**Kick-off: robot waiter for restaurants**

Restaurant owners are short of staff to carry dishes. They want a robot waiter with a human figure, a face and two trays. Staff load it and key in a table; it drives there, speaks, waits and comes home. Owners weigh its price against a waiter's wages and have no technicians, so our dealers must repair it on site with hand tools.

We plan 200 a year. The works cost should stay under €4,000, and all tooling together under €60,000. We are a small builder of service machines, with two fitters for assembly.

- **Load:** 10 kg, 5 kg on each tray, and room for two 250 mm dinner plates on each. The trays lie between 550 and 1,050 mm above the floor, with 180 mm clear over the lower one.
- **Size:** at most 1,650 mm high, 650 mm wide and 900 mm long. It turns round within a 1.3 m circle. At most 75 kg without dishes, so that two people can lift it into a van.
- **Driving:** 0.7 m/s, ramps of 1 in 12, and floor edges of 5 mm. On a dry floor it stops within 0.5 m from full speed, also down a ramp and also when the power fails. It must not drive off a step.
- **Dead robot:** one waiter can push it aside.
- **Emergency stop:** to ISO 13850.
- **Power:** 10 hours on a charge. It uses our existing dock, whose sprung contacts stand 45 mm (minus) and 65 mm (plus) above the floor and give 28.8 V at 3 A.
- **Rooms:** owners refuse tape or tracks on the floor. Drinks spilled over the robot must not reach its electrics.

**Design reasoning**

**What a laden run asks**

I aimed at 62 kg for the robot, but the parts come to about 68 kg, so 78 kg laden. A 1 in 12 ramp pulls back with 78 × 9.81 / 12 = 64 N, and rolling drag at 2 percent adds 15 N. The load sits on average 354 mm ahead of the drive axle, so tipping forward is the main danger.

**Turning between tables**

Two driven wheels on one axle steer by their difference in speed. With the axle under the middle of the body, the lower tray's front corner sweeps a radius of 557 mm, a circle of 1.11 m. An axle 165 mm further back, which needs casters only in front, sweeps 1.42 m and misses the limit.

Four 75 mm casters carry the body. Two on the centre line would leave only the sprung drive wheels to stop a tall body rocking sideways.

**Batteries as the counterweight**

Two sealed 12 V 20 Ah lead batteries weigh 12 kg and stand 136 mm behind the axle. About the front casters' contact, 179 mm ahead, they hold back 118 N × 0.315 m = 37 N m; the load tips with 98 N × 0.175 m = 17 N m. Lithium cells cost more and weigh about half, and I would have to put ballast back. The batteries hold 480 Wh at the 20-hour rate, which allows at most about 45 W over ten hours.

**Keeping the tyres down at the foot of a ramp**

Where a 1 in 12 ramp begins, the line between front and rear casters passes 179 × 187 / 366 / 12 = 7.6 mm above the floor at the axle. Rigid drive wheels would hang there. Each drive therefore sits on a trailing arm, hinged 116 mm ahead of the axle, that swings 4 degrees each way: 8 mm at the wheel.

A spring halfway along the arm gives 22 mm × 8.9 N/mm = 196 N. Half of that reaches the tyre, and with the drive's own weight it bears about 140 N. A rubber ring stops the arm's fall. It is touched at 7.3 mm, so at a sharp ramp foot the tyre loses part of its load. A ring 7 mm high, not 7.5, must move that to 5 × 116 / 72 = 8.1 mm.

**Two drives in 340 mm**

The wheels leave 340 mm between them. An in-line motor and gearhead would be about 180 mm long, against 96 mm from the centre line to the gearhead's face. Right-angle gearheads let the motors stand upright.

Each 60 W motor gives 0.19 N m × 30 × 0.75 = 4.3 N m at the wheel. Two give 115 N at the tyres' 75 mm radius, against 79 N on the ramp. At 3,000 rpm the wheels turn at 100 rpm; 0.7 m/s needs 89.

A jaw coupling rated 12.5 N m passes the 8 N m peak. The wheel runs on its own C45 axle in two 6202 bearings, so tyre loads stay off the gearhead's shaft. Housing and arm are aluminium, turned and milled from bar: at 400 a year a casting tool would not pay.

**Stopping without current**

A spring-applied brake of 0.15 N m on each motor gives 2 × 0.15 × 30 / 0.075 = 120 N at the tyres. That is 1.5 m/s² laden: 0.23 m on the level and 0.41 m down the ramp, with 0.1 s of delay. I estimate that the rear casters lift at 2.0 m/s², so a 0.2 N m brake, at 2.1 m/s², is too strong. Gear losses brake too: at 25 percent they bring even the 0.15 N m brake to 120 / 0.75 = 160 N, or 2.1 m/s². They must be measured, and the brake weakened to suit.

A button under the screen releases the brakes while it is held, even with the robot switched off. One stop button is on the back. From in front it is out of reach, so a second one sits under the upper tray's front edge, about 890 mm above the floor; a 3 mm aluminium plate, bonded behind it, stiffens the shell's 2 mm wall. Each has two contacts: one drops the drives' relay, the other disables both motor drivers. Only a separate reset button lets them start again.

**Trays through the chest, not on the arms**

The figure seems to hold its trays in its arms. If it did, 35 N m would hang on the shoulders: 361 N on each of three M6 bolts per arm, or 30 MPa of steady bearing pressure in a 2 mm ABS wall, which would creep.

Instead a welded steel tube frame enters the chest through a window and bolts to a central column. Its two 20 × 30 × 2 bars see 12.7 N m each from the load at their front support, about 9 MPa. The arms only follow, with slotted tabs at the wrists. They run straight ahead, just outside the lower tray's rims: turned in by 5.5 degrees, the hands would hang over those rims and leave only about 130 mm under them.

**Decks, pillars and one column**

A 5 mm steel plate carries casters, drives and batteries. Hexagon pillars hold a 4 mm aluminium deck for the electronics and a 6 mm one for the upper body. In steel the upper deck would weigh 6.1 kg instead of 2.1 kg, high up and against the mass limit. A 40 × 80 aluminium profile rises to the shoulders, its long side fore and aft. Sheet parts are laser-cut and bent, which needs no tools of their own.

**Nineteen skins on a small tooling budget**

An injection tool for one skirt panel could take most of the €60,000. I form the skins from ABS sheet, 3 mm on skirt and torso and 2 mm elsewhere, in nineteen cheap tools. Forming asks for draft, round corners and trimmed edges, so torso and head split into front and back halves, and the skirt into three panels, with ribs or strips bonded behind the seams. Screw holes of 6 mm for M4 take up scatter and heat movement. Only the neck and the sensor block are moulded; small fixing blocks are printed.

**Finding the way and seeing the edge**

Without floor tape, a bought camera in the crown reads markers on the ceiling. Sonars watch ahead and behind; a laser scanner would see more but strains the cost. Two sensors under the lower tray look 20 degrees forward and see the floor about 515 mm ahead of the front casters' contact, beyond the 0.41 m stop.

**Spills and leads**

The upper deck roofs most of the electronics. What runs off it falls into a ring-shaped tray, which roofs the rest and drains through a tube to the floor. Leads cross the deck in two sealed, differently keyed connectors and climb the column in two trunks. Motor leads have slack for the suspension, and the skirt sonars' leads have loops so that a skirt can be stood aside.

**Assembly and service**

The fitters build upward: plate, casters, drives, batteries, decks, column. Skirt, chest, trays, arms, control panel and head follow. Drive and stop are tried, with the wheels raised, before the back closes. For new batteries the white skirts come off, the lid's nuts are reached through the middle deck, and the batteries lift out at the rear. Wheels come off sideways. A gearmotor change needs the decks off. Whether dealers can do that on site is open; if not, the plate must let the drives out below.

**Check**

- Load: met, with 9 MPa in the frame's bars, and less again from its own weight, against a yield of 235 MPa. Plates: met, though two side by side overhang either tray by 6 mm at each end.
- Trays: met, at 945 and 656 mm, with 208 mm clear over the lower one. The forearms' inner faces stand 262 − 16 = 246 mm from the middle, outside its rims at 244 mm.
- Size: met, 1,500 × 574 × 789 mm; turning circle 1.11 m.
- Mass: about 68 kg by estimate, to be weighed.
- Speed and ramp thrust: met by calculation, except for the speed down ramps, which is held to 0.2 m/s: a miss, about which the restaurant owners must still be asked. Grip at a sharp ramp foot: to be tested.
- 5 mm edge: to be tested; I estimate 7 mm at peak torque.
- Stopping, steps and pushing aside (about 25 N estimated, as long as the batteries can release the brakes): to be tested. Pushing is missed with flat batteries: the brakes need a hand release, with its pull at the back. How one pull reaches both brakes, which swing with their drives, is still to be worked out.
- Ten hours: to be tested; I estimate a 42 W average. New batteries allow 45 W, but worn to 80 percent only 36 W, so they must be larger or the draw smaller.
- Dock heights: met, with the bars at 45 and 65 mm. Unmarked floor: met.
- Keying in, speaking, waiting and coming home: screen, speaker and camera are drawn; the software isn't shown and must be tried.
- ISO 13850: a stop button is in reach both in front and behind. The yellow background for each isn't in the model yet and must be added. The rest and spills: to be tested.
- Repair with hand tools: to be tested.
- Works cost and tooling: not costed, nor are two fitters' hours for 200 a year; all three are due before release. Formed skins, lead batteries, sonars and sheet metal serve the first two.

Weak spots remain. About 160 N on the lower tray's front edge lifts the rear casters, so nobody may lean on it. Children will, so rubber-soled feet reaching forward from the bottom plate must catch the robot under that edge. To clear a ramp they hang at least (505 − 179) / 12 = 27 mm up; a catch then lifts the axle 27 × 179 / 326 = 15 mm, beyond the tyres' 8 mm, so tests must show that the soles alone hold it on a ramp. How they spare the toes of whoever leans there is still to be worked out. At a friction of 0.3 the braked tyres hold 73 N against the ramp's 64 N, so a stop on a wet ramp can take about two metres, further than the floor sensors see. Down ramps, which the dealer marks in its map, the controller therefore holds it to 0.2 m/s, at a cost in time: 0.2² × 78 / (2 × 9) + 0.02 = 0.19 m, and 0.41 m if only 4 of those 9 N are left. Below a friction of about 0.3 × 64 / 73 = 0.26 it slides on at any speed, so tests must show that the tyres keep 0.3 on wet floors. Low things beside the front sonar's cone are found only when they hold the wheels back. A sitting child may be one: more sonars, in seats that level them on the leaning panel, must cover the skirt's full width, or the laser scanner if tests show gaps.

Open points, not yet in the model that follows:

- Tipping, wet ramps, low obstacles and flat batteries: these hold up its release.
- Lower rubber rings, brakes weakened to suit the gear losses, larger batteries or a smaller draw, and yellow backgrounds for the stop buttons.

design.py (build123d, millimetres) builds the pieces and their assembly, and ends with product, the parts list, where each made piece names the folder of its shop programs. Its other words: bodies: what moves as one, the first standing still; joins: how the copies of a body hold; joints: a tree, each at 0 in the pose drawn; stops: copies that meet at the end of a range; rolls: how it runs on the floor; springs: their two ends; cables: drawn only; order: each copy with the way it comes from, and how far; show: about six seconds of the product at work; along: threaded on before the wire is fixed; carries: the load of its use; yearly: how many are made in a year; spec: the ratings, loads, sizes and flows of such a product; drives: what moves each axis; tools: tool points with their payload. Part 1 of 4:

FILE: design.py
"""Humanoid two-tray waiter robot. It faces -y, its left is +x; the origin lies on the floor under the middle of the drive axle."""
import math
from bisect import bisect
from functools import cache
from itertools import accumulate

from build123d import *


SIDES = (1, -1)
CORNERS = [(1, -1), (-1, -1), (1, 1), (-1, 1)]
UP, DOWN = (Align.CENTER, Align.CENTER, Align.MIN), (Align.CENTER, Align.CENTER, Align.MAX)
X, Y, Z = Vector(1, 0, 0), Vector(0, 1, 0), Vector(0, 0, 1)
CLEAR = {3: 3.4, 4: 4.5, 5: 5.5, 6: 6.6, 8: 9}
PITCH = {3: 0.5, 4: 0.7, 5: 0.8, 6: 1, 8: 1.25, 10: 1.5}
BEND_R = {1.5: 2, 2: 2, 3: 4, 4: 5, 5: 6, 6: 7}  # inside radius for each sheet
STANDOFF_D, CLINCH_D = {3: 4.2, 4: 7.1}, 8.75  # holes for self-clinching standoffs and the M6 nut

# ---------------------------------------------------------------- outer shells
WALL, THIN_WALL = 3, 2  # skirt and torso; head, arms and trays; vacuum-formed ABS
SEAM, BOND = 0.3, 0.1  # each shell stops short of its parting plane; glue line
DRAFT = 0.025  # 1.4 degrees at each shell's parting
SEAT = 0.3  # between a flat tab's middle and the curved wall on it
HIP_GAP, HIP_TAPE = 1.5, 2  # foam tape is squeezed between torso and skirt
SHELL_HOLE = 6  # the flanged M4 screws of skirt and torso float in these, for scatter and warmth
RIB, THIN_RIB, RIB_PLAY = (16, 8), (8, 5), 0.22  # behind the seams: width, thickness; bed of cement
SKIRT_RIB, WAIST_RIB, SHOULDER_RIB, HEAD_RIB = (90, 595), (705, 1035), (1128, 1228), (1278, 1450)  # from, to
LAP, LAP_Z = 12, (70, 595)  # strips behind the red panel's seams: overlap each way; from, to

# Rows: height, half width, depth to the front, depth to the back, fullness in front, fullness behind
BODY_ROWS = [(-5, 284, 275, 275, 3.9, 3.4), (30, 284, 275, 275, 3.9, 3.4), (60, 284, 275, 275, 3.9, 3.4), (85, 284, 272, 275, 3.8, 3.4),
             (130, 283, 258, 273, 3.35, 3.4), (190, 280, 237, 268, 3, 3.3), (300, 272, 219, 256, 2.8, 3.1), (460, 258, 215, 235, 2.8, 2.9),
             (550, 239, 210, 214, 2.8, 2.8), (610, 224, 199, 199, 2.8, 2.8), (650, 214, 189, 189, 2.8, 2.8), (690, 204, 179, 179, 2.8, 2.8),
             (730, 194, 168, 169, 2.8, 2.8), (780, 181, 152, 158, 2.8, 2.9), (835, 174, 138, 151, 2.7, 3.1), (895, 184, 137, 150, 2.6, 3.3),
             (945, 199, 150, 150, 2.6, 3.5), (1000, 213, 171, 150, 2.7, 3.5), (1060, 218, 177, 150, 2.7, 3.5), (1110, 219, 162, 147, 2.6, 3.3),
             (1155, 216, 126, 133, 2.5, 2.9), (1190, 201, 86, 107, 2.4, 2.6), (1218, 169, 52, 73, 2.3, 2.3), (1236, 118, 27, 40, 2.1, 2.1),
             (1243, 66, 13, 19, 2, 2), (1246, 20, 4, 6, 2, 2)]
HEAD_ROWS = [(1224, 6, 14, 3, 2, 2), (1229, 27, 52, 8, 2, 2), (1241, 53, 77, 21, 2, 2), (1261, 80, 93, 52, 2, 2), (1287, 102, 103, 85, 2.1, 2.1),
             (1322, 117, 111, 108, 2.2, 2.2), (1362, 121, 114, 120, 2.25, 2.2), (1404, 115, 107, 118, 2.25, 2.2), (1440, 99, 90, 102, 2.2, 2.2),
             (1466, 81, 70, 80, 2.1, 2.1), (1487, 53, 46, 52, 2, 2), (1497, 26, 23, 26, 2, 2), (1500, 5, 4, 5, 2, 2)]
SKIRT_FOOT, HIP, PANEL_SEAM = 25, 670, -165  # lower edge; joint of skirt and torso; the red panel lies ahead of this plane
FOOT_SLOT = (440, 7, 54)  # air inlet: width, height, level
FOOT_SCREW_X, FOOT_SCREW_Z = 247, 55
BELLY_SCREW_X, BELLY_SCREW_Z, FLANK_SCREW_Y = 80, 691, 55
SONAR_Z, SONAR_PITCH, SONAR_HOLE = 197, 26, 17.5
ROUND_SONAR, SONAR_SEAT, REAR_SONAR_X = (34, 22, 18), 22.5, 150  # face, body, depth
LEAD_HOLE = (12.5, 575)  # in the red panel, for the lower tray's socket: diameter, height
CARRIER_WINDOW = (110, 46, 7)  # in the chest: width, height, corner radius
WINDOW_SEAL, SEAL_GRIP, SEAL_LEAD = (20, 3.5, -150), 1, (5, 3)  # foam in that window: thickness, squeeze all round, front; tight on the bars; x and diameter of a lead

NECK_Y, NECK_D, NECK_TOP, NECK_WALL = -20, 110, 1283, 3
NECK_FLARE = [(55, 1226), (57.5, 1204), (65, 1185), (78, 1168)]  # radius, height
NECK_FOOT_D = 116  # in front the flare ends in an upright land, not in a feather edge
NECK_GATE, GATE_RELIEF = (0, NECK_Y + 30, NECK_TOP), 10  # the gate's vestige stands free in a hole of the head bracket
COLLAR_EDGE = [(0, -164), (42, -157), (72, -140), (102, -107), (125, -66), (131, -30), (118, 16), (72, 56), (0, 70)]  # seen from above
COLLAR_LIFT, NECK_HOLE, NECK_PLAY = 0.4, 92, 1.5
COLLAR_GAP = 1  # the back is notched round the collar, so that it slides off with the head on
EYE_X, EYE_Z, EYE, PUPIL, EYE_R = 52, 1359, (50, 62), (28, 33), 120
EYE_DEPTH, EYE_SCREW = 24, 24  # from the eye's middle back to its board, and up and down to the screws
NOSE = (1294, 14, 15, 32, 8)  # height of the tip, rise, half width, run upward, run downward
LIPS = [(1270, 2.5, 19), (1258, 2.8, 15)]  # height, rise, half width
EAR = (1367, 126, 36, 62)  # height, half width over the ears, radius of the flat, radius at the root
CAP_Z, CAP_TILT, CAMERA_HOLE = 1460, 11, 28
SKULL_FOOT = 1249.5  # the skull slides on over the collar
SPEAKER_Z, GRILLE_D = 1335, 5
GRILLE = [(x, SPEAKER_Z + z) for z in range(-18, 19, 9) for x in range(-18, 19, 9) if abs(x * z) < 300]  # sound holes in the skull

SHOULDER = (262, 0, 1067)  # on the arm's parting; the forearms run straight ahead, outside the lower tray's rims
# Rows along the arm: y and z from the shoulder, heading, half width, outer depth, inner depth
ARM_ROWS = [(0, 0, 0, 79, 24, 19), (2, -45, 2, 74, 24, 19), (6, -100, 3, 61, 23, 19), (6, -150, -6, 53, 21, 19), (-12, -200, -35, 52, 21, 19),
            (-58, -234, -72, 50, 20, 18), (-125, -242, -91, 46, 20, 17), (-200, -238, -94, 43, 20, 16), (-272, -232, -95, 46, 20, 15)]
ARM_FULLNESS, ARM_INNER = (2.4, 4.5), ARM_ROWS[0][5]
DISC_D, DISC_T, DISC_BOSS, DISC_BOSS_L = 132, 17, 46, 20
ARM_BOLTS, ARM_PLATE, SHOULDER_HOLE = 16, (60, 3), DISC_BOSS + 4  # bolt radius; backing plate; notch in the torso
ARM_OUTER, BOLT_WAY = ARM_ROWS[0][4], 12  # plugged holes in the arm's outer face lead to the shoulder bolts
WRIST = (-200, 16, 1)  # where the forearm holds the tray frame: y from the shoulder, inner depth, taper in degrees
WRIST_BED = 0.17  # epoxy between the wrist plate and the curved wall
WRIST_PLATE, WRIST_TAB, WRIST_SLOT = (38, 16, 5), (20, 3), 8.5  # the slots take up the scatter of shell and weldment

# ---------------------------------------------------------------- trays
TRAY_W, TRAY_H, TRAY_RIM, TRAY_DISH, TRAY_R, TRAY_DRAFT = 488, 21, 14, 6, 12, 5
UPPER_TRAY, LOWER_TRAY = (-490, -180, 945), (-505, -239, 656)  # front, back, top of the rim
TRAY_PLATE_T, TRAY_PLATE_W, TRAY_INSET = 3, 452, 18  # aluminium under each tray
TRAY_TAPE = (25, 220, 1)  # strips of acrylic foam tape bond each tray, and let it expand on the aluminium
TAPE_PITCH, TAPE_BY_WINDOW = 70, 125  # the upper strips keep off the tray plate's windows
LOWER_TAPE_X = [k * TAPE_PITCH for k in range(-3, 4)]
UPPER_TAPE_X = [0, *(s * x for x in (TAPE_BY_WINDOW, LOWER_TAPE_X[-1]) for s in SIDES)]
UPPER_RAIL_TOP, LOWER_RAIL_TOP = (t[2] - TRAY_DISH - THIN_WALL - TRAY_TAPE[2] - TRAY_PLATE_T for t in (UPPER_TRAY, LOWER_TRAY))
TUBE, CROSS_TUBE, CARRIER_BAR, TUBE_WALL = 20, 40, 30, 2  # steel frame
FRAME_Y, POST_X, UPPER_RAIL_X, RAIL_L, RAIL_HOLES = -243, 202, 150, 200, (45, 170)
CARRIER_Z = UPPER_TRAY[2] - TRAY_H - 2 - CARRIER_BAR / 2  # the bars pass under the rim
CRUSH_SLEEVE, SLEEVE_HOLE = (8, 5.3, TUBE - TUBE_WALL), 8.2  # through one wall of a tube, wherever a nut clamps it
SPACER_L = 50  # from the upper rails down to the tub's floor
TUB_W, TUB_FRONT, TUB_SLOPE, TUB_R = 432, -474, 16, 28
TUB_Z = UPPER_RAIL_TOP - TUBE - SPACER_L - 0.4 - THIN_WALL
TUB_SONAR = (122, 893)
STOP_PLATE = (180, 48, 3)  # stiffens the tub's wall behind the front stop button, between the sonars
HANGER_EDGE = [(TRAY_PLATE_W / 2, 657), (245, 657), (234, 778), (POST_X + 10, 786), (POST_X + 10, 882)]
HANGER_FRONT, HANGER_SCREWS = FRAME_Y - TRAY_PLATE_T, (690, 835)
WINDOW = (314, 700, 845, 30)  # in the hanger: width, sill, head, corner radius
BLOCK, BLOCK_Y, BLOCK_WALL = (100, 44, 35), -478, 2  # sensor block under the lower tray
BLOCK_FLARE, BLOCK_WINDOW = 25, (88, 20, 1)  # its ends lean out; the dark window on its front
BLOCK_SCREW, EXIT_KEY, EXIT_KEY_D, EXIT_KEY_BODY = (18, 9), (-29, -7), 12, 18
STEP_AT, STEP_SENSOR, STEP_SCREW = (192, -462), (18, 20, 24), 14  # under the lower tray's front corners
STEP_TILT, WEDGE, WEDGE_EAR, WEDGE_STUD = 20, (38, 20, 8), (60, 2), 25  # each looks ahead from a wedge: length, width, height at its middle; span and thickness of its ears
PLATE_D, PLATE_H, PLATE_FOOT = 250, 28, 130
PLATES = [(-116, -285, UPPER_TRAY), (113, -399, UPPER_TRAY), (-131, -405, LOWER_TRAY), (121, -407, LOWER_TRAY)]

# ---------------------------------------------------------------- chassis
PLATE_Z, PLATE_T = 28, 5
FLOOR = PLATE_Z + PLATE_T
BASE, EAR_W = (524, -259, 252, 125), 12  # width, front, back, corner radius; ears for the skirt's screws
FRONT_CASTER, REAR_CASTER = (135, -201), (155, 165)  # the front pair stands as far under the trays as the skirt allows
CASTER_H, CASTER_WHEEL, TRAIL, CASTER_HOLES = 100, 75, 22, 54
CASTER_ROOM, BRACKET_W, CASTER_BRACKET_T = 130, 72, 6
FRONT_PILLAR, REAR_PILLAR, PILLAR_FLATS = (72, -112), (110, 100), 18  # hexagon bar, for a spanner
MID_DECK, MID_Z, MID_T = (430, -205, 235, 90), 270, 4
TOP_DECK, TOP_Z, TOP_T = (400, -178, 178, 110), 600, 6
MID_TOP, DECK_TOP = MID_Z + MID_T, TOP_Z + TOP_T
HIP_TAB, HIP_LEAN, SKIRT_SCREW_Z, TAB_SCREWS = (16, 4, 62), 14.4, 645, (36, 52)  # width, thickness, foot
BATTERY, BATTERY_Y, BOX_T, BOX_H, BOX_LIP = (77, 181, 167), 136, 1.5, 70, 14  # the batteries lift out at the rear, over the lip and the charging block
BATTERY_X = BATTERY[0] / 2 + 0.5
BOX_STUDS, TIE, TIE_WAY = (55, 60), (90, 118), 16  # a socket spanner reaches the lid's nuts through the middle deck
LID_Z, LID_T = FLOOR + BOX_T + BATTERY[2], 3
CHARGE_BLOCK, CHARGE_Y, CHARGE_BAR, CHARGE_Z, CHARGE_SCREW = (110, 40, 44), 236, (90, 10, 10), (45, 65), 30
TERMINAL_SLOT, BAR_SLEEVE = (12, 23), (6, 4.3, 15)  # the live screws and lugs lie in slots: width, depth; each screw clamps metal, through a brass sleeve
DROP_AT, DROP_SCREW, DROP_HOLE, READER_HOLES = (135, 238), 16, 10, (40, -150)  # the drop sensors lie behind the rear casters

# ---------------------------------------------------------------- drive, along +x
AXLE_Z, TRACK, WHEEL_W = 75, 380, 40
GEAR_FACE, GEAR, GEAR_PILOT, GEAR_HOLES, MOTOR_X = 96, 60, 40, 35 / math.sqrt(2), 34  # 60 square flange, 4 x M5 on 70
CARRIAGE, CARRIAGE_BORE, SWING_ARM = (50, 80, 60), 32, 26  # its boss; way for the coupling; depth of its arm
HOUSING_FACE, ROD_X = GEAR_FACE + CARRIAGE[0], GEAR_FACE + CARRIAGE[0] / 2
PIVOT_Y, PIVOT_Z, SWING = -116, AXLE_Z - (CARRIAGE[2] - SWING_ARM) / 2, 4  # a trailing arm: 4 degrees each way are 8 at the wheel
FORK, FORK_CHEEK, FORK_BASE, FORK_SCREW, FORK_DOWEL = (70, 30, 40), 8, 10, (12, 8), 21
PIVOT_D, PIVOT_L, PIVOT_HEAD, PIVOT_PLAY = 12, 74, (16, 3), (0.03, 0.2)  # a hardened hinge pin in H7 holes, between its head and a clip; play across and along
PIVOT_CLIP = (9, 18.5, 1.1)  # DIN 6799: groove, outside, thickness
DOWEL_D, DOWEL_L, DOWEL_OUT = 5, 12, 4  # ISO 8745: the grooved half bites in the fork, the smooth end locates it on the plate
SPIGOT, FLANGE, NOSE_D, HOUSING_L, LIP_D, LIP_T = 3, (82, 8), 46, 44, 31, 3
BEARING, FLOAT, SEAT_FIT = (15, 35, 11), 0.2, 0.01  # 6202: k6 seats, H7 bore
PILOT_DEPTH = SPIGOT + 0.3  # housing and gearhead seat on their flanges alone; the floor of the pilot bore stops the inner bearing
BEARING_X = (HOUSING_FACE - PILOT_DEPTH + FLOAT / 2, HOUSING_FACE + HOUSING_L - LIP_T - BEARING[2] - FLOAT / 2)
SHAFT_D, SHOULDER_D, AXLE_X, HUB_X = 14, 20, (129, 209), (192, 210)
KEY, KEYS_X = (5, 12, 3), (136.5, 201)  # DIN 6885 A 5 x 5: width, length, depth in the shaft
COUPLING, END_WASHER = (30, 11, 13), (22, 6.4, 3)  # size 14 jaw coupling: diameter, hub, room between the hubs
BUSH, BUSH_FLANGE = (16, 20), (24, 1.85)
ROD_Y, ROD_D, ROD_HOLE, SPRING_POCKET = PIVOT_Y / 2, 8, 12, (25, 2)
# 196 N halfway along the arm, and the drive's own weight: a tyre bears 140 N. Driving adds half the tyre's push to this, and braking takes as much away.
# Under full trays it climbs an edge of 7 at peak torque, and the rear casters stay down to 2 m/s2 of braking; the rated torque gives 1.5, and the brakes 1.55.
SPRING = dict(wire=3, outer=24, active_coils=10, free_length=92, fitted_length=70)
SPRING_Z = PIVOT_Z + SWING_ARM / 2 - SPRING_POCKET[1]
SEAT_Z, SEAT_FLANGE, SEAT_D = SPRING_Z + SPRING["fitted_length"], (24, 5), 16
BUMP, RUBBER_STOP = 4.6, (28, 8.2, 7.5)  # the arm rises so far to the spring seat, and sinks onto a hard rubber ring that keeps its boss off the plate
WHEEL_NOTCH, GUARD = (144, 148), (50, 172, 166, 16)  # from, length; width, span, top, foot

# ---------------------------------------------------------------- upper frame
COLUMN, COLUMN_Y, COLUMN_TOP, SLOT_LIP = (40, 80), 40, 1116, 4.3  # 40 x 80 profile, slot 8
SLOTS_Y = (COLUMN_Y - 20, COLUMN_Y + 20)
GUSSET, GUSSET_BOLTS, GUSSET_Z = (150, 130, 45, 3), 50, DECK_TOP + 105  # length, height, foot, thickness; 4 x M8 on a 100 square
CARRIER_GUSSET, CARRIER_GUSSET_Z = (3, 12), CARRIER_Z - 105  # thickness, rim round its holes; lower screws
SHIM_T, BAR_REST, REST_Y = 2, (12, 6.4, 20), -95  # shims take up the weldment's scatter; each carrier bar lies on a sleeve in front
REST_Z = CARRIER_Z - (CARRIER_BAR + BAR_REST[0]) / 2
BEAM_T, BEAM_FRONT, BEAM_BACK, BEAM_TONGUE, BEAM_END = 4, -138, 104, 132, 76
BEAM_TOP = COLUMN_TOP + BEAM_T
CHEST_SCREW = (45, 1090)
POST_D, POST_L, NECK_BOLTS, CABLE_HOLE = 12, NECK_TOP - NECK_WALL - BEAM_TOP, (28, 21), 30  # 4 x M5 on 70; their heads clear the column
PANEL_Y, PANEL_T, PANEL_FOOT, PANEL_SCREW = 134.6, 3, 845, (45, 92)
SCREEN, SCREEN_BODY, SCREEN_Z, SCREEN_SCREWS = (204, 140, 18), (180, 112, 28), 1035, (95, 63)  # 8 inch, 172 x 108 visible
BUTTON_X, BUTTON_Z, BUTTON_HOLE, BACK_SCREW = 45, 892, 22.3, (40, 945)  # 22 mm panel holes
BUTTON_D, BUTTON_BODY, RESET_HOLE = 22, 30, 12.3
RELEASE_Z = 928  # the brakes are off while this button is held, so that the robot can be wheeled away
BRACKET_T, BRACKET_Y, BRACKET_TOP, BRACKET_BACK, SKULL_SCREW = 3, -62.2, 1450, 32, (14, 1378)
FACE_SCREW, CAP_SCREW, SPEAKER_Y = (12, 1414), (11, 1466), 52

# ---------------------------------------------------------------- electrics on the middle deck
BOARD_Z, BOARD_T = MID_Z + 12, 1.6
MAIN_BOARD, SENSOR_BOARD, POWER_BOARD = (120, 80, -140), (124, 76, -48), (124, 104, 50)  # width, depth, y of the middle
BOARD_HOLE_INSET, EYE_BOARD = 5, (44, 58)
SENSOR_PLUGS = {"right drop": (-40, -31), "front sonar": (-20, -31), "main": (0, -31), "block": (20, -31), "left drop": (40, -31),
                "right rear": (-40, 31), "right tub": (-20, 31), "supply": (0, 31), "left tub": (20, 31), "left rear": (40, 31),
                "right eye": (-48, 0), "left eye": (48, 0)}
POWER_PLUGS = {"charger": (-40, 44), "supply": (-16, 44), "stop": (10, 44), "relay": (38, 44), "battery": (-53, 24), "enable": (52, 24),
               "release": (-53, -26), "brakes": (52, -26), "main": (-30, -44), "front stop": (-15, -44), "sensor": (0, -44), "screen": (30, -44)}
DRIVER, DRIVER_X, DRIVER_Y = (70, 118, 34), 172, 15
RAIL_Y, DIN_L, DIN_X = 165, 170, {"Fuse holder": -56, "Breaker": -36, "Battery guard": -13, "Terminal block": 14, "Relay": 44}  # 35 top-hat rail
XT60, XT60_Y, XT60_SCREW = (16, 8.5, 12), 218, 12.5  # a keyed socket over each battery
MID_GROMMETS = [(84, 0), (-84, 0), (84, 205), (-84, 205), (-88, -150)]
WAIST_SOCKETS, WAIST_D, WAIST_HOLE = [(0, -45), (0, 125)], 29, 29.5  # sealed connectors in the top deck, which roofs the middle
# What runs off the top deck falls into a ring-shaped tray, which roofs the rest and drains to the floor
DRIP_TRAY, DRIP_ISLAND, DRIP_WINDOW = (484, -204, 226, 165), (330, -149, 149, 70), (264, 276, 35)  # outer rim and inner flange, as the decks; the opening for pillars, leads and air
DRIP_DEPTH, DRIP_DRAFT, DRIP_POSTS = 14, 10, [(s * 148, y) for y in (-66, 86) for s in SIDES]
DRIP_SEAT = MID_TOP + POST_L
DRIP_FLOOR, DRIP_TOP = DRIP_SEAT - DRIP_DEPTH, DRIP_SEAT + THIN_WALL
DRAIN, SUMP, DRAIN_D, DRAIN_TUBE, DRAIN_FOOT = (186, -118), (38, 3), 16, (10, 8), 20  # place; diameter and depth; the fitting's thread; outside, bore; lower end
RIB_RELIEF = (9, 40)  # in the skirt's rib, where it passes the tray: depth, height


# ================================================================ sculpted surfaces
def fair(rows, count, sizes=4):
    """Rows at even steps along a natural spline through the given ones."""
    steps = [math.dist(a[:sizes], b[:sizes]) for a, b in zip(rows, rows[1:])]
    knots, n, columns = [0, *accumulate(steps)], len(rows), []
    for v in zip(*rows):
        ratio, bow, column = [0.0] * n, [0.0] * n, []
        for i in range(1, n - 1):
            pivot = 2 * (steps[i - 1] + steps[i]) - steps[i - 1] * ratio[i - 1]
            ratio[i] = steps[i] / pivot
            bow[i] = (6 * ((v[i + 1] - v[i]) / steps[i] - (v[i] - v[i - 1]) / steps[i - 1]) - steps[i - 1] * bow[i - 1]) / pivot
        for i in range(n - 2, 0, -1):
            bow[i] -= ratio[i] * bow[i + 1]
        for k in range(count):
            s = knots[-1] * k / (count - 1)
            i = min(bisect(knots, s) - 1, n - 2)
            t = (s - knots[i]) / steps[i]
            column.append(v[i] * (1 - t) + v[i + 1] * t + (((1 - t) ** 3 - (1 - t)) * bow[i] + (t ** 3 - t) * bow[i + 1]) * steps[i] ** 2 / 6)
        columns.append(column)
    return list(zip(*columns))


def on_oval(row, angle):
    """The point of a row's outline at an angle: 0 is +x, 90 the front."""
    z, half, front, back, n_front, n_back = row
    c, s = math.cos(math.radians(angle)), math.sin(math.radians(angle))
    depth, n = (front, n_front) if s > 0 else (back, n_back)
    r = (abs(c) ** n + abs(s) ** n) ** (-1 / n)
    x, y = half * r * c, -depth * r * s
    at_sides, at_rear = (DRAFT * min(max(v, 0), 1) for v in ((z - HIP + 200) / 150, (y > 0) * (HIP + 200 - z) / 150))
    return x * (1 - at_sides * abs(y) / half), y * (1 - at_rear * abs(x) / depth), z


def oval(row, span, count, fine=180):
    """Points at even steps along a row's outline."""
    angles = [span[0] + (span[1] - span[0]) * k / fine for k in range(fine + 1)]
    points = [on_oval(row, a) for a in angles]
    run = [0, *accumulate(math.dist(a, b) for a, b in zip(points, points[1:]))]
    spots = [(min(bisect(run, s) - 1, fine - 1), s) for s in (run[-1] * k / count for k in range(count + (span != ROUND)))]
    return [Vector(on_oval(row, angles[i] + (angles[1] - angles[0]) * (s - run[i]) / (run[i + 1] - run[i]))) for i, s in spots]


FRONT, BACK, FLANK, ROUND = (0, 180), (180, 360), (-90, 90), (-90, 270)


def flattened(point, plane):
    return point - plane.z_dir * (point - plane.origin).dot(plane.z_dir)


def skin(rings, depth, parting, closed=False):
    """The solid that lies so deep under the rings' surface, flat on its parting plane."""
    count, moved = len(rings[0]), []
    for i, ring in enumerate(rings):
        below, above = rings[max(i - 1, 0)], rings[min(i + 1, len(rings) - 1)]
        across = [ring[(j + 1) % count] - ring[j - 1] if closed else ring[min(j + 1, count - 1)] - ring[max(j - 1, 0)] for j in range(count)]
        moved.append([p - (above[j] - below[j]).cross(across[j]).normalized() * depth for j, p in enumerate(ring)])
    if not closed:
        moved = [[flattened(r[0], parting), *r[1:-1], flattened(r[-1], parting)] for r in moved]
    for i, inward in ((0, 1), (-1, -1)):
        a, b, c = rings[i][0], rings[i][count // 3], rings[i][2 * count // 3]
        end = parting if closed and i == 0 else Plane(a, z_dir=(c - a).cross(b - a)).offset(inward * depth)
        way = end.z_dir if closed else flattened(parting.origin + end.z_dir, parting) - parting.origin
        moved[i] = [p - way * (p - end.origin).dot(end.z_dir) / way.dot(end.z_dir) for p in moved[i]]
    if closed:
        return Solid.make_loft([Wire([Edge.make_spline(r, periodic=True, parameters=list(range(count + 1)))]) for r in moved])
    return Solid.make_loft([Wire([Edge.make_spline(r, parameters=list(range(count))), Edge.make_line(r[-1], r[0])]) for r in moved])


def shell(rings, wall, parting, closed=False, lift=0):
    """An even wall under the rings' surface, open at its parting plane."""
    faces, flats = [], []
    for solid in (skin(rings, -lift, parting, closed), skin(rings, wall - lift, parting, closed)):
        flat = min(solid.faces(), key=lambda f: abs(parting.to_local_coords(f.position_at(0.5, 0.5)).Z))
        faces += [f for f in solid.faces() if not f.is_same(flat)]
        flats.append(flat)
    return Solid(Shell([*faces, flats[0].make_holes([flats[1].outer_wire()])])).fix()


@cache
def skirt_rings(span):
    return [oval(row, span, 36) for row in fair(BODY_ROWS, 82) if row[0] < HIP + 45]


@cache
def torso_rings(span):
    lowest, count = (1060, 56) if span == ROUND else (HIP - 40, 32)
    return [oval(row, span, count) for row in fair(BODY_ROWS, 110) if row[0] > lowest]


def features(p):
    """Nose, lips and ears, raised on the plain head."""
    bell = lambda v, width: math.exp(-(v / width) ** 2)
    tip, rise, half, upward, downward = NOSE
    relief = rise * bell(p.Z - tip, upward if p.Z > tip else downward) * bell(p.X, half * (0.7 + 0.5 * bell(p.Z - tip, upward / 2)))
    relief += sum(rise * bell(p.Z - z, 5) * bell(p.X, half) for z, rise, half in LIPS)
    ear_z, ear_x, flat, root = EAR
    r = math.hypot(p.Y, p.Z - ear_z)
    t = min(max((root - r) / (root - flat), 0), 1)
    x = abs(p.X) + (ear_x - 2 * (r / flat) ** 2 - abs(p.X)) * t * t * (3 - 2 * t)
    return Vector(math.copysign(x, p.X), NECK_Y + p.Y - relief * (p.Y < -flat), p.Z)


@cache
def head_rings(span):
    rows = [row for row in fair(HEAD_ROWS, 72) if span != ROUND or row[0] > 1425]
    return [[features(p) for p in oval(row, span, 52 if span == FRONT else 40)] for row in rows]


@cache
def arm_rings(side):
    """Half an arm about its shoulder: 1 the outer, -1 the inner half."""
    def dome(row, way):
        y, z, heading, half, *depths = row
        sines = [math.sin(math.radians(a)) for a in (20, 38, 53, 65, 75, 83)]
        return [(y + way * half * s * math.sin(math.radians(heading)), z - way * half * s * math.cos(math.radians(heading)), heading, half * math.sqrt(1 - s * s),
                 *(d * (1 - s ** n) ** (1 / n) for d, n in zip(depths, ARM_FULLNESS))) for s in sines]
    rings, rows = [], fair([*dome(ARM_ROWS[0], -1)[::-1], *ARM_ROWS, *dome(ARM_ROWS[-1], 1)], 64, 6)
    for k, (y, z, heading, half, outer, inner) in enumerate(rows):
        across = Vector(0, math.cos(math.radians(heading)), math.sin(math.radians(heading)))
        lean = X.cross(across) * 2 * DRAFT * (2 * k / (len(rows) - 1) - 1)
        rings.append([Vector(-p.Y, y, z) + across * p.X + lean * abs(p.Y) for p in oval((SHOULDER[2], half, outer, inner, *ARM_FULLNESS), FRONT if side > 0 else BACK, 30)][::-1])
    return rings


CHEST_PARTING, BACK_PARTING = Plane.XZ.offset(SEAM), Plane((0, SEAM, 0), z_dir=(0, 1, 0))
FACE_PARTING, SKULL_PARTING = Plane.XZ.offset(SEAM - NECK_Y), Plane((0, NECK_Y + SEAM, 0), z_dir=(0, 1, 0))
FLANK_PARTING = Plane.YZ.offset(SEAM)
ARM_PARTING = {s: Plane((s * BOND, 0, 0), z_dir=(s, 0, 0)) for s in SIDES}
CAP_PLANE = Plane(Pos(0, NECK_Y, CAP_Z) * Rot(CAP_TILT, 0, 0))
ARM_AT = {s: Pos(s * SHOULDER[0], *SHOULDER[1:]) for s in SIDES}


def base_of(rings):
    return Plane.XY.offset(rings[0][0].Z)


@cache
def fine_rows(name):
    return fair({"body": BODY_ROWS, "head": HEAD_ROWS}[name], 1500)


def row_at(name, z):
    rows = fine_rows(name)
    i = bisect(rows, z, key=lambda r: r[0])
    t = (z - rows[i - 1][0]) / (rows[i][0] - rows[i - 1][0])
    return [a + (b - a) * t for a, b in zip(rows[i - 1], rows[i])]


def spot(name, z, x=None, y=None, side=-1):
    """The plane that touches a shell at height z and the given x (side -1: in front) or y (side: the sign of x); its x is level, its z points out."""
    def point(z, angle):
        return Vector(on_oval(row_at(name, z), angle)) + Vector(0, NECK_Y * (name == "head"), 0)
    low, high = ((0, 180) if side < 0 else (360, 180)) if y is None else ((-90, 90) if side > 0 else (270, 90))
    for _ in range(30):
        angle = (low + high) / 2
        p = point(z, angle)
        low, high = (angle, high) if (p.X > x if y is None else p.Y > y) else (low, angle)
    level, rise = point(z, angle - 0.1) - point(z, angle + 0.1), point(z + 0.5, angle) - point(z - 0.5, angle)
    return Plane(p, x_dir=level, z_dir=level.cross(rise))


# ================================================================ fixings that follow the shells
FRONT_FOOT = [spot("body", FOOT_SCREW_Z, x=s * FOOT_SCREW_X) for s in SIDES]
SIDE_FOOT = {s: [spot("body", FOOT_SCREW_Z, y=-100, side=s), spot("body", FOOT_SCREW_Z, y=100, side=s), spot("body", FOOT_SCREW_Z, x=s * 95, side=1)] for s in SIDES}
FOOT_SPOTS = [*FRONT_FOOT, *SIDE_FOOT[1], *SIDE_FOOT[-1]]
BELLY_SPOTS = [*(spot("body", BELLY_SCREW_Z, x=sx * BELLY_SCREW_X, side=sy) for sx, sy in CORNERS), *(spot("body", BELLY_SCREW_Z, y=sy * FLANK_SCREW_Y, side=sx) for sx, sy in CORNERS)]
TAB_RISE = [(z - DECK_TOP) / math.cos(math.radians(HIP_LEAN)) for z in (SKIRT_SCREW_Z, BELLY_SCREW_Z)]


def level_of(plane):
    """The level direction out of a shell."""
    return Vector(plane.z_dir.X, plane.z_dir.Y, 0).normalized()


def tab_place(plane):
    """Where a hip tab stands on the top deck: its origin is the heel of its outer face, its x points out."""
    out, lean = level_of(plane), math.radians(HIP_LEAN)
    heel = plane.origin - out * ((WALL + SEAT) / math.cos(lean) - (BELLY_SCREW_Z - DECK_TOP) * math.tan(lean))
    return Plane((heel.X, heel.Y, DECK_TOP), x_dir=out).location


TAB_AT = [tab_place(p) for p in BELLY_SPOTS]
TAB_HOLES = [Rot(0, -HIP_LEAN, 0) * Pos(0, 0, rise) * Rot(0, 90, 0) for rise in TAB_RISE]
WAIST_SCREWS, BELLY_SCREWS = ([Plane(at * hole * Pos(0, 0, WALL + SEAT)) for at in TAB_AT] for hole in TAB_HOLES)
FOOT_SCREWS = [Plane(p.origin, z_dir=level_of(p)) for p in FOOT_SPOTS]
BACK_SCREWS = [Plane(spot("body", BACK_SCREW[1], x=s * BACK_SCREW[0], side=1).origin, z_dir=Y) for s in SIDES]
SKULL_SCREWS = [Plane((s * SKULL_SCREW[0], spot("head", SKULL_SCREW[1], x=SKULL_SCREW[0] - 4, side=1).origin.Y, SKULL_SCREW[1]), z_dir=Y) for s in SIDES]
GRILLE_SPOTS = [spot("head", z, x=x, side=1) for x, z in GRILLE]
REAR_SONARS = {s: spot("body", SONAR_Z, x=s * REAR_SONAR_X, side=1) for s in SIDES}
LEAD_SPOT = spot("body", LEAD_HOLE[1], x=0)
EYE_SPOT = spot("head", EYE_Z, x=EYE_X)
TUB_SONARS = [Plane((s * TUB_SONAR[0], TUB_FRONT + (UPPER_RAIL_TOP - TUB_SONAR[1]) * math.tan(math.radians(TUB_SLOPE)), TUB_SONAR[1]),
                    z_dir=(0, -math.cos(math.radians(TUB_SLOPE)), -math.sin(math.radians(TUB_SLOPE)))) for s in SIDES]
FRONT_STOP = Plane(TUB_SONARS[0].origin - X * TUB_SONAR[0], x_dir=X, z_dir=TUB_SONARS[0].z_dir)
SONAR_Y = round(spot("body", SONAR_Z, x=0).origin.Y) + 23  # the back of the front sonar's case
SONAR_SCREWS, SONAR_CASE = 27, (64, 24, 12)
UPPER_STUDS, LOWER_STUDS = ([(s * x, FRAME_Y - y) for s in SIDES for y in RAIL_HOLES] for x in (UPPER_RAIL_X, POST_X))
PILLARS = [(s * x, y) for x, y in (FRONT_PILLAR, REAR_PILLAR) for s in SIDES]
CASTERS = [(s * x, y) for x, y in (FRONT_CASTER, REAR_CASTER) for s in SIDES]
RODS = [(s * ROD_X, ROD_Y) for s in SIDES]
FORK_HOLES, FORK_PINS = [(sx * FORK_SCREW[0], sy * FORK_SCREW[1]) for sx, sy in CORNERS], [(s * FORK_DOWEL, 0) for s in SIDES]
FORK_SCREWS, FORK_DOWELS = ([(s * ROD_X + x, PIVOT_Y + y) for s in SIDES for x, y in spots] for spots in (FORK_HOLES, FORK_PINS))
NECK_POSTS = [(sx * NECK_BOLTS[0], NECK_Y + sy * NECK_BOLTS[1]) for sx, sy in CORNERS]
GUARD_SCREWS = [(sx * TRACK / 2, sy * (GUARD[1] / 2 + GUARD[3] - 7)) for sx, sy in CORNERS]
BOX_SPOTS = [(sx * BOX_STUDS[0], BATTERY_Y + sy * BOX_STUDS[1]) for sx, sy in CORNERS]
DROP_SCREWS = [(s * DROP_AT[0] + t * DROP_SCREW, DROP_AT[1]) for s in SIDES for t in SIDES]
STEP_STUDS = [(s * STEP_AT[0] + t * WEDGE_STUD, STEP_AT[1]) for s in SIDES for t in SIDES]
DRIVER_SCREWS = [(sx * DRIVER_X, DRIVER_Y + sy * (DRIVER[1] / 2 - 4)) for sx, sy in CORNERS]
GUSSET_SPOTS = [(sx * GUSSET_BOLTS, COLUMN_Y + sy * GUSSET_BOLTS) for sx, sy in CORNERS]
TIES = [(s * TIE[0], TIE[1]) for s in SIDES]
DIN_SCREWS = [(s * (DIN_L / 2 - 9), RAIL_Y) for s in SIDES]
CHARGE_FEET = [(s * 16, CHARGE_Y + 8) for s in SIDES]
XT60_SCREWS = [(s * BATTERY_X + t * XT60_SCREW, XT60_Y) for s in SIDES for t in SIDES]
# On each forearm's inner face, in the arm's own frame and in the robot's; z points inward
WRIST_FACE = {s: Plane((-s * WRIST[1], WRIST[0], HANGER_SCREWS[1] - SHOULDER[2]), x_dir=Z, z_dir=(-s, -math.tan(math.radians(WRIST[2])), 0)) for s in SIDES}
WRISTS = {s: Plane(ARM_AT[s] * WRIST_FACE[s].location) for s in SIDES}


def board_holes(board):
    return [(sx * (board[0] / 2 - BOARD_HOLE_INSET), sy * (board[1] / 2 - BOARD_HOLE_INSET)) for sx, sy in CORNERS]


BOARD_SCREWS = [(x, b[2] + y) for b in (MAIN_BOARD, SENSOR_BOARD, POWER_BOARD) for x, y in board_holes(b)]


# ================================================================ features
def toward(point, way):
    return Plane(point, z_dir=way).location


def holes(d, length, *places):
    """Holes through, centred on each place."""
    with Locations(*places):
        Cylinder(d / 2, length, mode=Mode.SUBTRACT)


def tapped(d, depth, *places):
    """Blind tapped holes, down from each place; the drill goes three pitches deeper."""
    core, floor = (d - PITCH[d]) / 2, depth + 3 * PITCH[d]
    with Locations(*places):
        Cylinder(d / 2, depth, align=DOWN, mode=Mode.SUBTRACT)
        Cylinder(core, floor, align=DOWN, mode=Mode.SUBTRACT)
        with Locations(Pos(0, 0, -floor) * Rot(180, 0, 0)):
            Cone(core, 0, 0.6 * core, align=UP, mode=Mode.SUBTRACT)


def brick(x, y, z, mode=Mode.ADD):
    """A block between pairs of coordinates."""
    with Locations(tuple(sum(v) / 2 for v in (x, y, z))):
        Box(*(abs(b - a) for a, b in (x, y, z)), mode=mode)


def across(width):
    return -width / 2, width / 2


def rod(d, start, end, mode=Mode.ADD):
    """A cylinder from point to point."""
    way = Vector(end) - Vector(start)
    with Locations(toward(start, way)):
        Cylinder(d / 2, way.length, align=UP, mode=mode)


def bent(t, *corners):
    """The side view of a bent sheet, from the corners of its middle line."""
    points = [Vector(c) for c in corners]
    lefts = [Z.cross(b - a).normalized() for a, b in zip(points, points[1:])]
    mitres = [lefts[0], *((a + b) / (1 + a.dot(b)) for a, b in zip(lefts, lefts[1:])), lefts[-1]]
    face = Face(Wire.make_polygon([*(p - m * t / 2 for p, m in zip(points, mitres)), *[p + m * t / 2 for p, m in zip(points, mitres)][::-1]]))
    for p, m, a, b in zip(points[1:], mitres[1:], lefts, lefts[1:]):
        inside = m * math.copysign(t / 2, a.cross(b).Z)
        for corner, radius in ((p + inside, BEND_R[t]), (p - inside, BEND_R[t] + t)):
            face = face.fillet_2d(radius, [face.vertices().sort_by_distance(corner)[0]])
    return face


def flange(plane, width, t, height, root=None):
    """A flange that rises along the plane's y, with its outer face at the plane's origin and the sheet toward -x."""
    extrude(plane * bent(t, (-(root or BEND_R[t] + t + 6), t / 2), (-t / 2, t / 2), (-t / 2, height)), amount=width / 2, both=True)


def deck_outline(size):
    width, front, back, radius = size
    with BuildSketch() as outline:
        with Locations((0, (front + back) / 2)):
            RectangleRounded(width, back - front, radius)
    return outline.sketch


def mirrored(points):
    return [*points, *((-x, y) for x, y in points[::-1] if x)]


def at_height(z, points):
    return [(x, y, z) for x, y in points]


# ================================================================ shells
def screw_holes(screws, keep):
    holes(SHELL_HOLE, 4 * WALL, *(p for p in screws if keep(p.origin)))


def on_panel(p):
    return p.Y < PANEL_SEAM


def on_left(p):
    return p.Y > PANEL_SEAM and p.X > 0


def opposite(part):
    with BuildPart() as twin:
        add(part.mirror(Plane.YZ))
    return twin.part


def make_skirt_front():
    with BuildPart() as skirt:
        add(shell(skirt_rings(FRONT), WALL, CHEST_PARTING))
        split(bisect_by=Plane.XZ.offset(SEAM - PANEL_SEAM))
        split(bisect_by=Plane.XY.offset(SKIRT_FOOT))
        split(bisect_by=Plane.XY.offset(HIP - SEAM), keep=Keep.BOTTOM)
        with BuildSketch(Plane.XZ):
            with Locations((0, FOOT_SLOT[2])):
                SlotOverall(*FOOT_SLOT[:2])
            with Locations(*[(s * SONAR_PITCH / 2, SONAR_Z) for s in SIDES]):
                Circle(SONAR_HOLE / 2)
        extrude(amount=300, mode=Mode.SUBTRACT)
        holes(LEAD_HOLE[0], 4 * WALL, LEAD_SPOT)
        screw_holes(FOOT_SCREWS + WAIST_SCREWS, on_panel)
    return skirt.part


CHARGE_NOTCH = (CHARGE_BLOCK[0] + 4, FLOOR + CHARGE_BLOCK[2] + 2, 7)  # width, top, corner radius


@cache
def make_skirt_left():
    with BuildPart() as skirt:
        add(shell(skirt_rings(FLANK), WALL, FLANK_PARTING))
        split(bisect_by=Plane.XZ.offset(-SEAM - PANEL_SEAM), keep=Keep.BOTTOM)
        split(bisect_by=Plane.XY.offset(SKIRT_FOOT))
        split(bisect_by=Plane.XY.offset(HIP - SEAM), keep=Keep.BOTTOM)
        with BuildSketch(Plane.XZ):
            RectangleRounded(CHARGE_NOTCH[0], 2 * CHARGE_NOTCH[1], CHARGE_NOTCH[2])
        extrude(amount=-300, mode=Mode.SUBTRACT)
        holes(SONAR_SEAT, 4 * WALL, REAR_SONARS[1])
        screw_holes(FOOT_SCREWS + WAIST_SCREWS, on_left)
    return skirt.part


def make_skirt_right():
    return opposite(make_skirt_left())


@cache
def make_left_lap_strip():
    """Bonded behind the red panel's edge; the side skirt lies on its other half."""
    with BuildPart() as strip:
        add(shell(skirt_rings(FRONT), THIN_WALL, CHEST_PARTING, lift=-WALL - 2 * BOND))
        brick((0, 300), (PANEL_SEAM - LAP, PANEL_SEAM + LAP), LAP_Z, Mode.INTERSECT)
    return strip.part


def make_right_lap_strip():
    return opposite(make_left_lap_strip())


def to_left(edge, depth):
    """The points of a flat curve, moved so far to its left."""
    return [p + Z.cross(edge[min(k + 1, len(edge) - 1)] - edge[max(k - 1, 0)]).normalized() * depth for k, p in enumerate(edge)]


def seam_rib(edge, wall, size, span):
    """A flat rib across a parting. It is bonded into one shell, and the other slides onto it. Its x runs outward and its y upward."""
    width, t = size
    low, high = (bisect(edge, z, key=lambda p: p.Y) for z in span)
    with BuildPart() as rib:
        with BuildSketch():
            with BuildLine():
                outer, inner = (Spline(*to_left(edge, wall + RIB_PLAY + depth)[low:high]) for depth in (0, width))
                Line(outer @ 0, inner @ 0)
                Line(outer @ 1, inner @ 1)
            make_face()
        extrude(amount=t / 2, both=True)
    return rib.part


def flank_edge(rings):
    return [Vector(ring[0].X, ring[0].Z) for ring in rings]


def make_skirt_rib():
    depth, height = RIB_RELIEF
    with BuildPart() as rib:
        add(seam_rib([Vector(ring[0].Y, ring[0].Z) for ring in skirt_rings(FLANK)], WALL, RIB, SKIRT_RIB))
        with BuildSketch():
            with Locations((row_at("body", DRIP_TOP)[3] - WALL - RIB[0], DRIP_SEAT - DRIP_DEPTH / 2)):
                RectangleRounded(2 * depth, height, 4)
        extrude(amount=RIB[1], both=True, mode=Mode.SUBTRACT)
    return rib.part


def make_waist_rib():
    return seam_rib(flank_edge(torso_rings(FRONT)), WALL, RIB, WAIST_RIB)


def make_shoulder_rib():
    return seam_rib(flank_edge(torso_rings(FRONT)), WALL, RIB, SHOULDER_RIB)


def make_head_rib():
    return seam_rib(flank_edge(head_rings(FRONT)), THIN_WALL + BOND / 2, THIN_RIB, HEAD_RIB)


def make_arm_rib():
    """Runs all round the arm's parting; both halves are bonded to it. Its x and y are the arm's y and z."""
    width, t = THIN_RIB
    edges = [[Vector(ring[k].Y, ring[k].Z) for ring in arm_rings(1)[1:-1]][::way] for k, way in ((0, 1), (-1, -1))]
    with BuildPart() as rib:
        with BuildSketch():
            for depth, mode in ((0, Mode.ADD), (width, Mode.SUBTRACT)):
                with BuildLine():
                    front, back = (Spline(*to_left(edge, THIN_WALL + RIB_PLAY + BOND + depth)) for edge in edges)
                    Line(front @ 1, back @ 0)
                    Line(back @ 1, front @ 0)
                make_face(mode=mode)
        extrude(amount=t / 2, both=True)
    return rib.part


TORSO_FOOT = HIP - SEAM + HIP_GAP


@cache
def torso_half(span):
    with BuildPart() as half:
        add(shell(torso_rings(span), WALL, CHEST_PARTING if span == FRONT else BACK_PARTING))
        split(bisect_by=Plane.XY.offset(TORSO_FOOT))
        rod(NECK_HOLE, (0, NECK_Y, BEAM_TOP + 50), (0, NECK_Y, NECK_TOP), Mode.SUBTRACT)
        holes(SHOULDER_HOLE, 600, toward((0, 0, SHOULDER[2]), X))
    return half.part


def make_chest():
    with BuildPart() as chest:
        add(torso_half(FRONT))
        with BuildSketch(Plane.XZ):
            with Locations((0, CARRIER_Z)):
                RectangleRounded(*CARRIER_WINDOW)
        extrude(amount=300, mode=Mode.SUBTRACT)
        screw_holes(BELLY_SCREWS, lambda p: p.Y < 0)
    return chest.part


def make_hip_seal(span):
    with BuildPart() as seal:
        extrude(torso_half(span).faces().sort_by(Axis.Z)[0], amount=HIP_TAPE, dir=-Z)
    return seal.part


def make_window_seal():
    """Grips both carrier bars, and the three leads between them."""
    # The knife slit that lets each lead in is left off
    width, height, radius = CARRIER_WINDOW
    t, squeeze, _ = WINDOW_SEAL
    with BuildPart() as seal:
        with BuildSketch():
            RectangleRounded(width + 2 * squeeze, height + 2 * squeeze, radius + squeeze)
            with Locations(*[(s * BAR_X, 0) for s in SIDES]):
                RectangleRounded(TUBE - SEAL_GRIP, CARRIER_BAR - SEAL_GRIP, 1.5 * TUBE_WALL, mode=Mode.SUBTRACT)
            with Locations(*[(k * SEAL_LEAD[0], 0) for k in (-1, 0, 1)]):
                Circle(SEAL_LEAD[1] / 2, mode=Mode.SUBTRACT)
        extrude(amount=t)
    return seal.part


SCREEN_R, SCREEN_GAP, SCREEN_TAPE = 7, 2, (12, 3)  # foam tape round the screen is squeezed in the back's window
SCREEN_WINDOW, STOP_WINDOW, SWITCH_WINDOW, RESET_WINDOW = (SCREEN[0] + 2 * SCREEN_GAP, SCREEN[1] + 2 * SCREEN_GAP, SCREEN_R + SCREEN_GAP), 44, 32, 20
VENTS = [(s * 55, z) for s in SIDES for z in (760, 775, 790)]  # air outlets
VENT = (60, 7)


def make_back():
    with BuildPart() as back:
        add(torso_half(BACK))
        extrude(Plane.XY.offset(BEAM_TOP) * Face(collar_outline().wire().offset_2d(COLLAR_GAP)), amount=200, dir=Z, mode=Mode.SUBTRACT)
        with BuildSketch(Plane.XZ):
            with Locations((0, SCREEN_Z)):
                RectangleRounded(*SCREEN_WINDOW)
            with Locations((-BUTTON_X, BUTTON_Z)):
                Circle(STOP_WINDOW / 2)
            with Locations((BUTTON_X, BUTTON_Z)):
                Circle(SWITCH_WINDOW / 2)
            with Locations((0, BUTTON_Z), (0, RELEASE_Z)):
                Circle(RESET_WINDOW / 2)
            with Locations(*VENTS):
                SlotOverall(*VENT)
        extrude(amount=-300, mode=Mode.SUBTRACT)
        screw_holes(BELLY_SCREWS + BACK_SCREWS, lambda p: p.Y > 0)
    return back.part


def collar_outline():
    return Face(Wire([Edge.make_spline([Vector(p) for p in mirrored(COLLAR_EDGE[1:]) + COLLAR_EDGE[:1]], periodic=True)]))


def make_collar():
    rings = torso_rings(ROUND)
    with BuildPart() as collar:
        add(shell(rings, THIN_WALL, base_of(rings), True, THIN_WALL + COLLAR_LIFT))
        extrude(base_of(rings).offset(20) * collar_outline(), amount=200, dir=Z, mode=Mode.INTERSECT)
        rod(NECK_HOLE, (0, NECK_Y, BEAM_TOP), (0, NECK_Y, NECK_TOP), Mode.SUBTRACT)
    return collar.part


def neck_body(inset):
    """What lies so far inside the neck's face; 1 degree of draft."""
    flare = [(r - inset * 1.03, z) for r, z in NECK_FLARE]
    with BuildPart() as body:
        with BuildSketch(Plane.XZ.offset(-NECK_Y)) as profile:
            with BuildLine():
                Spline(*flare, tangents=[(1, -57), (0.7, -1)])
                Polyline(flare[-1], (0, flare[-1][1]), (0, NECK_TOP - inset), (flare[0][0] - (NECK_TOP - inset - flare[0][1]) / 57, NECK_TOP - inset), flare[0])
            make_face()
            fillet(profile.vertices().group_by(Axis.Y)[-1].sort_by(Axis.X)[-1], 4.5 - inset)
        revolve(axis=Axis((0, NECK_Y, 0), Z))
    return body.part


def neck_outside():
    """The neck's face, with the land at its foot."""
    foot = NECK_FLARE[-1][1]
    with BuildPart() as body:
        add(neck_body(0))
        with BuildSketch(Plane((0, NECK_Y, foot))):
            Circle(NECK_FOOT_D / 2)
        extrude(amount=NECK_TOP + 1 - foot, taper=1, mode=Mode.INTERSECT)
    return body.part


def under_neck():
    rings = torso_rings(ROUND)
    return skin(rings, -THIN_WALL - COLLAR_LIFT - BOND, base_of(rings), True)


NECK_PASSAGE = CABLE_HOLE + 2  # takes the end of a bushing

def make_neck():
    with BuildPart() as neck:
        add(neck_outside())
        add([neck_body(NECK_WALL), under_neck()], mode=Mode.SUBTRACT)
        holes(NECK_PASSAGE, 3 * NECK_WALL, (0, NECK_Y, NECK_TOP))
        holes(CLEAR[5], 3 * NECK_WALL, *at_height(NECK_TOP, NECK_POSTS))
    return neck.part


def head_half(span, parting):
    with BuildPart() as half:
        add(shell(head_rings(span), THIN_WALL, parting))
        split(bisect_by=CAP_PLANE.offset(-SEAM), keep=Keep.BOTTOM)
        rod(NECK_D + NECK_PLAY, (0, NECK_Y, 1200), (0, NECK_Y, NECK_TOP), Mode.SUBTRACT)
    return half.part


def make_face_mask():
    with BuildPart() as mask:
        add(head_half(FRONT, FACE_PARTING))
        with BuildSketch(Plane.XZ):
            with Locations(*[(s * EYE_X, EYE_Z) for s in SIDES]):
                Ellipse(EYE[0] / 2, EYE[1] / 2)
        extrude(amount=200, mode=Mode.SUBTRACT)
    return mask.part


def make_skull():
    with BuildPart() as skull:
        add(head_half(BACK, SKULL_PARTING))
        split(bisect_by=Plane.XY.offset(SKULL_FOOT))
        holes(CLEAR[5], 4 * THIN_WALL, *SKULL_SCREWS)
        holes(GRILLE_D, 4 * THIN_WALL, *GRILLE_SPOTS)
    return skull.part


def make_cap():
    """z = 0 is its sloping seam."""
    rings, level = head_rings(ROUND), CAP_PLANE.location.inverse()
    with BuildPart() as cap:
        add(level * shell(rings, THIN_WALL, base_of(rings), True))
        split(bisect_by=Plane.XY.offset(SEAM))
        holes(CAMERA_HOLE, 60, level * Pos(0, NECK_Y, HEAD_ROWS[-1][0]))
    return cap.part


EYE_CENTRE = Vector(EYE_SPOT.z_dir.X, EYE_SPOT.z_dir.Y, 0).normalized() * (1 - EYE_R)  # of the eye's dome, from its middle
EYE_PLAY, EYE_WALL = 0.2, 2.5


def eye_dome(depth, mode):
    with Locations(EYE_CENTRE):
        Sphere(EYE_R - depth, mode=mode)


def make_eye_lens():
    with BuildPart() as room:
        with BuildSketch(Plane.XZ.offset(-EYE_DEPTH)):
            Ellipse(EYE[0] / 2 - EYE_WALL, EYE[1] / 2 - EYE_WALL)
            with Locations(*[(0, s * (EYE_SCREW + 1)) for s in SIDES]):
                Circle(4, mode=Mode.SUBTRACT)
        extrude(amount=2 * EYE_DEPTH)
        eye_dome(EYE_WALL, Mode.INTERSECT)
    with BuildPart() as lens:
        with BuildSketch(Plane.XZ.offset(-EYE_DEPTH)):
            Ellipse(EYE[0] / 2 - EYE_PLAY, EYE[1] / 2 - EYE_PLAY)
            Ellipse(PUPIL[0] / 2, PUPIL[1] / 2, mode=Mode.SUBTRACT)
        extrude(amount=2 * EYE_DEPTH)
        eye_dome(0, Mode.INTERSECT)
        add(room.part, mode=Mode.SUBTRACT)
        holes(1.8, 14, *(toward((0, EYE_DEPTH, s * EYE_SCREW), Y) for s in SIDES))
    return lens.part


def make_pupil():
    with BuildPart() as pupil:
        with BuildSketch(Plane.XZ.offset(-10)):
            Ellipse(PUPIL[0] / 2 - BOND, PUPIL[1] / 2 - BOND)
        extrude(amount=20)
        eye_dome(0, Mode.INTERSECT)
        eye_dome(EYE_WALL, Mode.SUBTRACT)
    return pupil.part


def bonded_block(room, x, y, z, screw, size, depth):
    """A block that is bonded into a shell, with two inserts in its flat back, which looks toward +y."""
    with BuildPart() as block:
        brick(x, y, z)
        add(room, mode=Mode.INTERSECT)
        holes(size + 1, 2 * (depth + 2), *(toward((s * screw[0], y[1], screw[1]), Y) for s in SIDES))
    return block.part


def make_chest_block():
    return bonded_block(skin(torso_rings(FRONT), WALL + BOND, CHEST_PARTING), across(116), (-200, BEAM_FRONT), (1078, 1106), CHEST_SCREW, 4, 8)


def make_face_block():
    return bonded_block(skin(head_rings(FRONT), THIN_WALL + 2 * BOND, FACE_PARTING), across(42), (-150, BRACKET_Y - BRACKET_T), (1402, 1426), FACE_SCREW, 4, 8)


def make_cap_block():
    rings = head_rings(ROUND)
    return bonded_block(skin(rings, THIN_WALL + BOND, base_of(rings), True), across(36), (12, BRACKET_BACK - BRACKET_T), (1457, 1510), CAP_SCREW, 3, 6)


def make_sonar_bracket():
    """Bonded into the red panel, so that the sonar stays in the middle of its two holes."""
    width, height, depth = SONAR_CASE
    with BuildPart() as bracket:
        brick(across(width + 4), (-300, SONAR_Y - depth), (SONAR_Z - height / 2, SONAR_Z + height / 2))
        add(skin(skirt_rings(FRONT), WALL + BOND, CHEST_PARTING), mode=Mode.INTERSECT)
        holes(SONAR_HOLE, 60, *(toward((s * SONAR_PITCH / 2, SONAR_Y - depth, SONAR_Z), Y) for s in SIDES))
        holes(4, 60, *(toward((s * SONAR_SCREWS, SONAR_Y - depth, SONAR_Z), Y) for s in SIDES))
    return bracket.part


ARM_HOLES = [(ARM_BOLTS * math.sin(math.radians(a)), -ARM_BOLTS * math.cos(math.radians(a))) for a in (0, 120, 240)]  # y, z


@cache
def make_left_arm_outer():
    with BuildPart() as arm:
        add(shell(arm_rings(1), THIN_WALL, ARM_PARTING[1]))
        holes(BOLT_WAY, 6 * THIN_WALL, *(toward((ARM_OUTER, y, z), X) for y, z in ARM_HOLES))
    return arm.part


@cache
def make_left_arm_inner():
    with BuildPart() as arm:
        add(shell(arm_rings(-1), THIN_WALL, ARM_PARTING[-1]))
        holes(CLEAR[6], 4 * THIN_WALL, *(toward((-ARM_INNER, y, z), X) for y, z in ARM_HOLES))
        holes(CLEAR[5], 4 * THIN_WALL, WRIST_FACE[1])
    return arm.part


def make_right_arm_outer():
    return opposite(make_left_arm_outer())


def make_right_arm_inner():
    return opposite(make_left_arm_inner())


def make_arm_plate():
    with BuildPart() as plate:
        with BuildSketch():
            Circle(ARM_PLATE[0] / 2)
            with Locations(*ARM_HOLES):
                Circle(CLEAR[6] / 2, mode=Mode.SUBTRACT)
        extrude(amount=ARM_PLATE[1])
    return plate.part


def make_wrist_plate():
    """Lies along the forearm, where its wall is flat."""
    with BuildPart() as plate:
        with BuildSketch():
            SlotOverall(*WRIST_PLATE[:2], rotation=90)
            Circle(2.5, mode=Mode.SUBTRACT)
        extrude(amount=WRIST_PLATE[2])
    return plate.part


def make_wrist_tab():
    """Ties a forearm to the back of its tray post; z = 0 is the height of both bolts."""
    width, t = WRIST_TAB
    inward, root = WRISTS[1].z_dir, FRAME_Y + TUBE + t / 2
    bolt, along = WRISTS[1].origin + inward * (BOND + t / 2) - Z * HANGER_SCREWS[1], inward.cross(Z)
    with BuildPart() as tab:
        extrude(bent(t, (POST_X - TUBE / 2, root), bolt - along * (bolt.Y - root) / along.Y, bolt + along * width / 2), amount=width / 2, both=True)
        for plane in (Plane((POST_X, root, 0), x_dir=X, z_dir=Y), Plane(bolt, x_dir=along, z_dir=inward)):
            with BuildSketch(plane):
                SlotOverall(WRIST_SLOT, CLEAR[5])
            extrude(amount=t, both=True, mode=Mode.SUBTRACT)
    return tab.part


DISC_EDGE = 4


def make_shoulder_disc():
    """z = 0 lies on the arm; the boss points into the torso."""
    with BuildPart() as disc:
        Cylinder(DISC_D / 2, DISC_T, align=UP)
        fillet(disc.edges().filter_by(GeomType.CIRCLE), DISC_EDGE)
        Cylinder(DISC_BOSS / 2, DISC_T + DISC_BOSS_L, align=UP)
        chamfer(disc.edges().sort_by(Axis.Z)[-1], 1)
        holes(CLEAR[6], 100, *ARM_HOLES)
    return disc.part


# ================================================================ trays
def tray_body(tray, inset, runoff=0):
    """What lies under a tray's top face, so far inside it."""
    front, back, top = tray
    with BuildPart() as body:
        with BuildSketch(Plane.XY.offset(top - TRAY_H - runoff)):
            grow = runoff * math.tan(math.radians(TRAY_DRAFT)) - inset
            with Locations((0, (front + back) / 2)):
                RectangleRounded(TRAY_W + 2 * grow, back - front + 2 * grow, TRAY_R + grow)
        extrude(amount=TRAY_H + runoff - inset, taper=TRAY_DRAFT)
        fillet(body.edges().group_by(Axis.Z)[-1], 4 - inset)
        with BuildSketch(Plane.XY.offset(top - TRAY_DISH - inset)):
            grow = inset * math.tan(math.radians(30)) - TRAY_RIM - 4
            with Locations((0, (front + back) / 2)):
                RectangleRounded(TRAY_W + 2 * grow, back - front + 2 * grow, TRAY_R + inset * math.tan(math.radians(30)))
        extrude(amount=TRAY_DISH + 1, taper=-30, mode=Mode.SUBTRACT)
        fillet(body.faces().sort_by(Axis.Z)[-1].inner_wires()[0].edges(), 4 - inset)
        fillet(body.faces().filter_by(Plane.XY).sort_by(Axis.Z)[1].edges(), 3 + inset)
    return body.part


def make_upper_tray():
    with BuildPart() as tray:
        add(tray_body(UPPER_TRAY, 0))
        add(tray_body(UPPER_TRAY, THIN_WALL, 1), mode=Mode.SUBTRACT)
    return tray.part
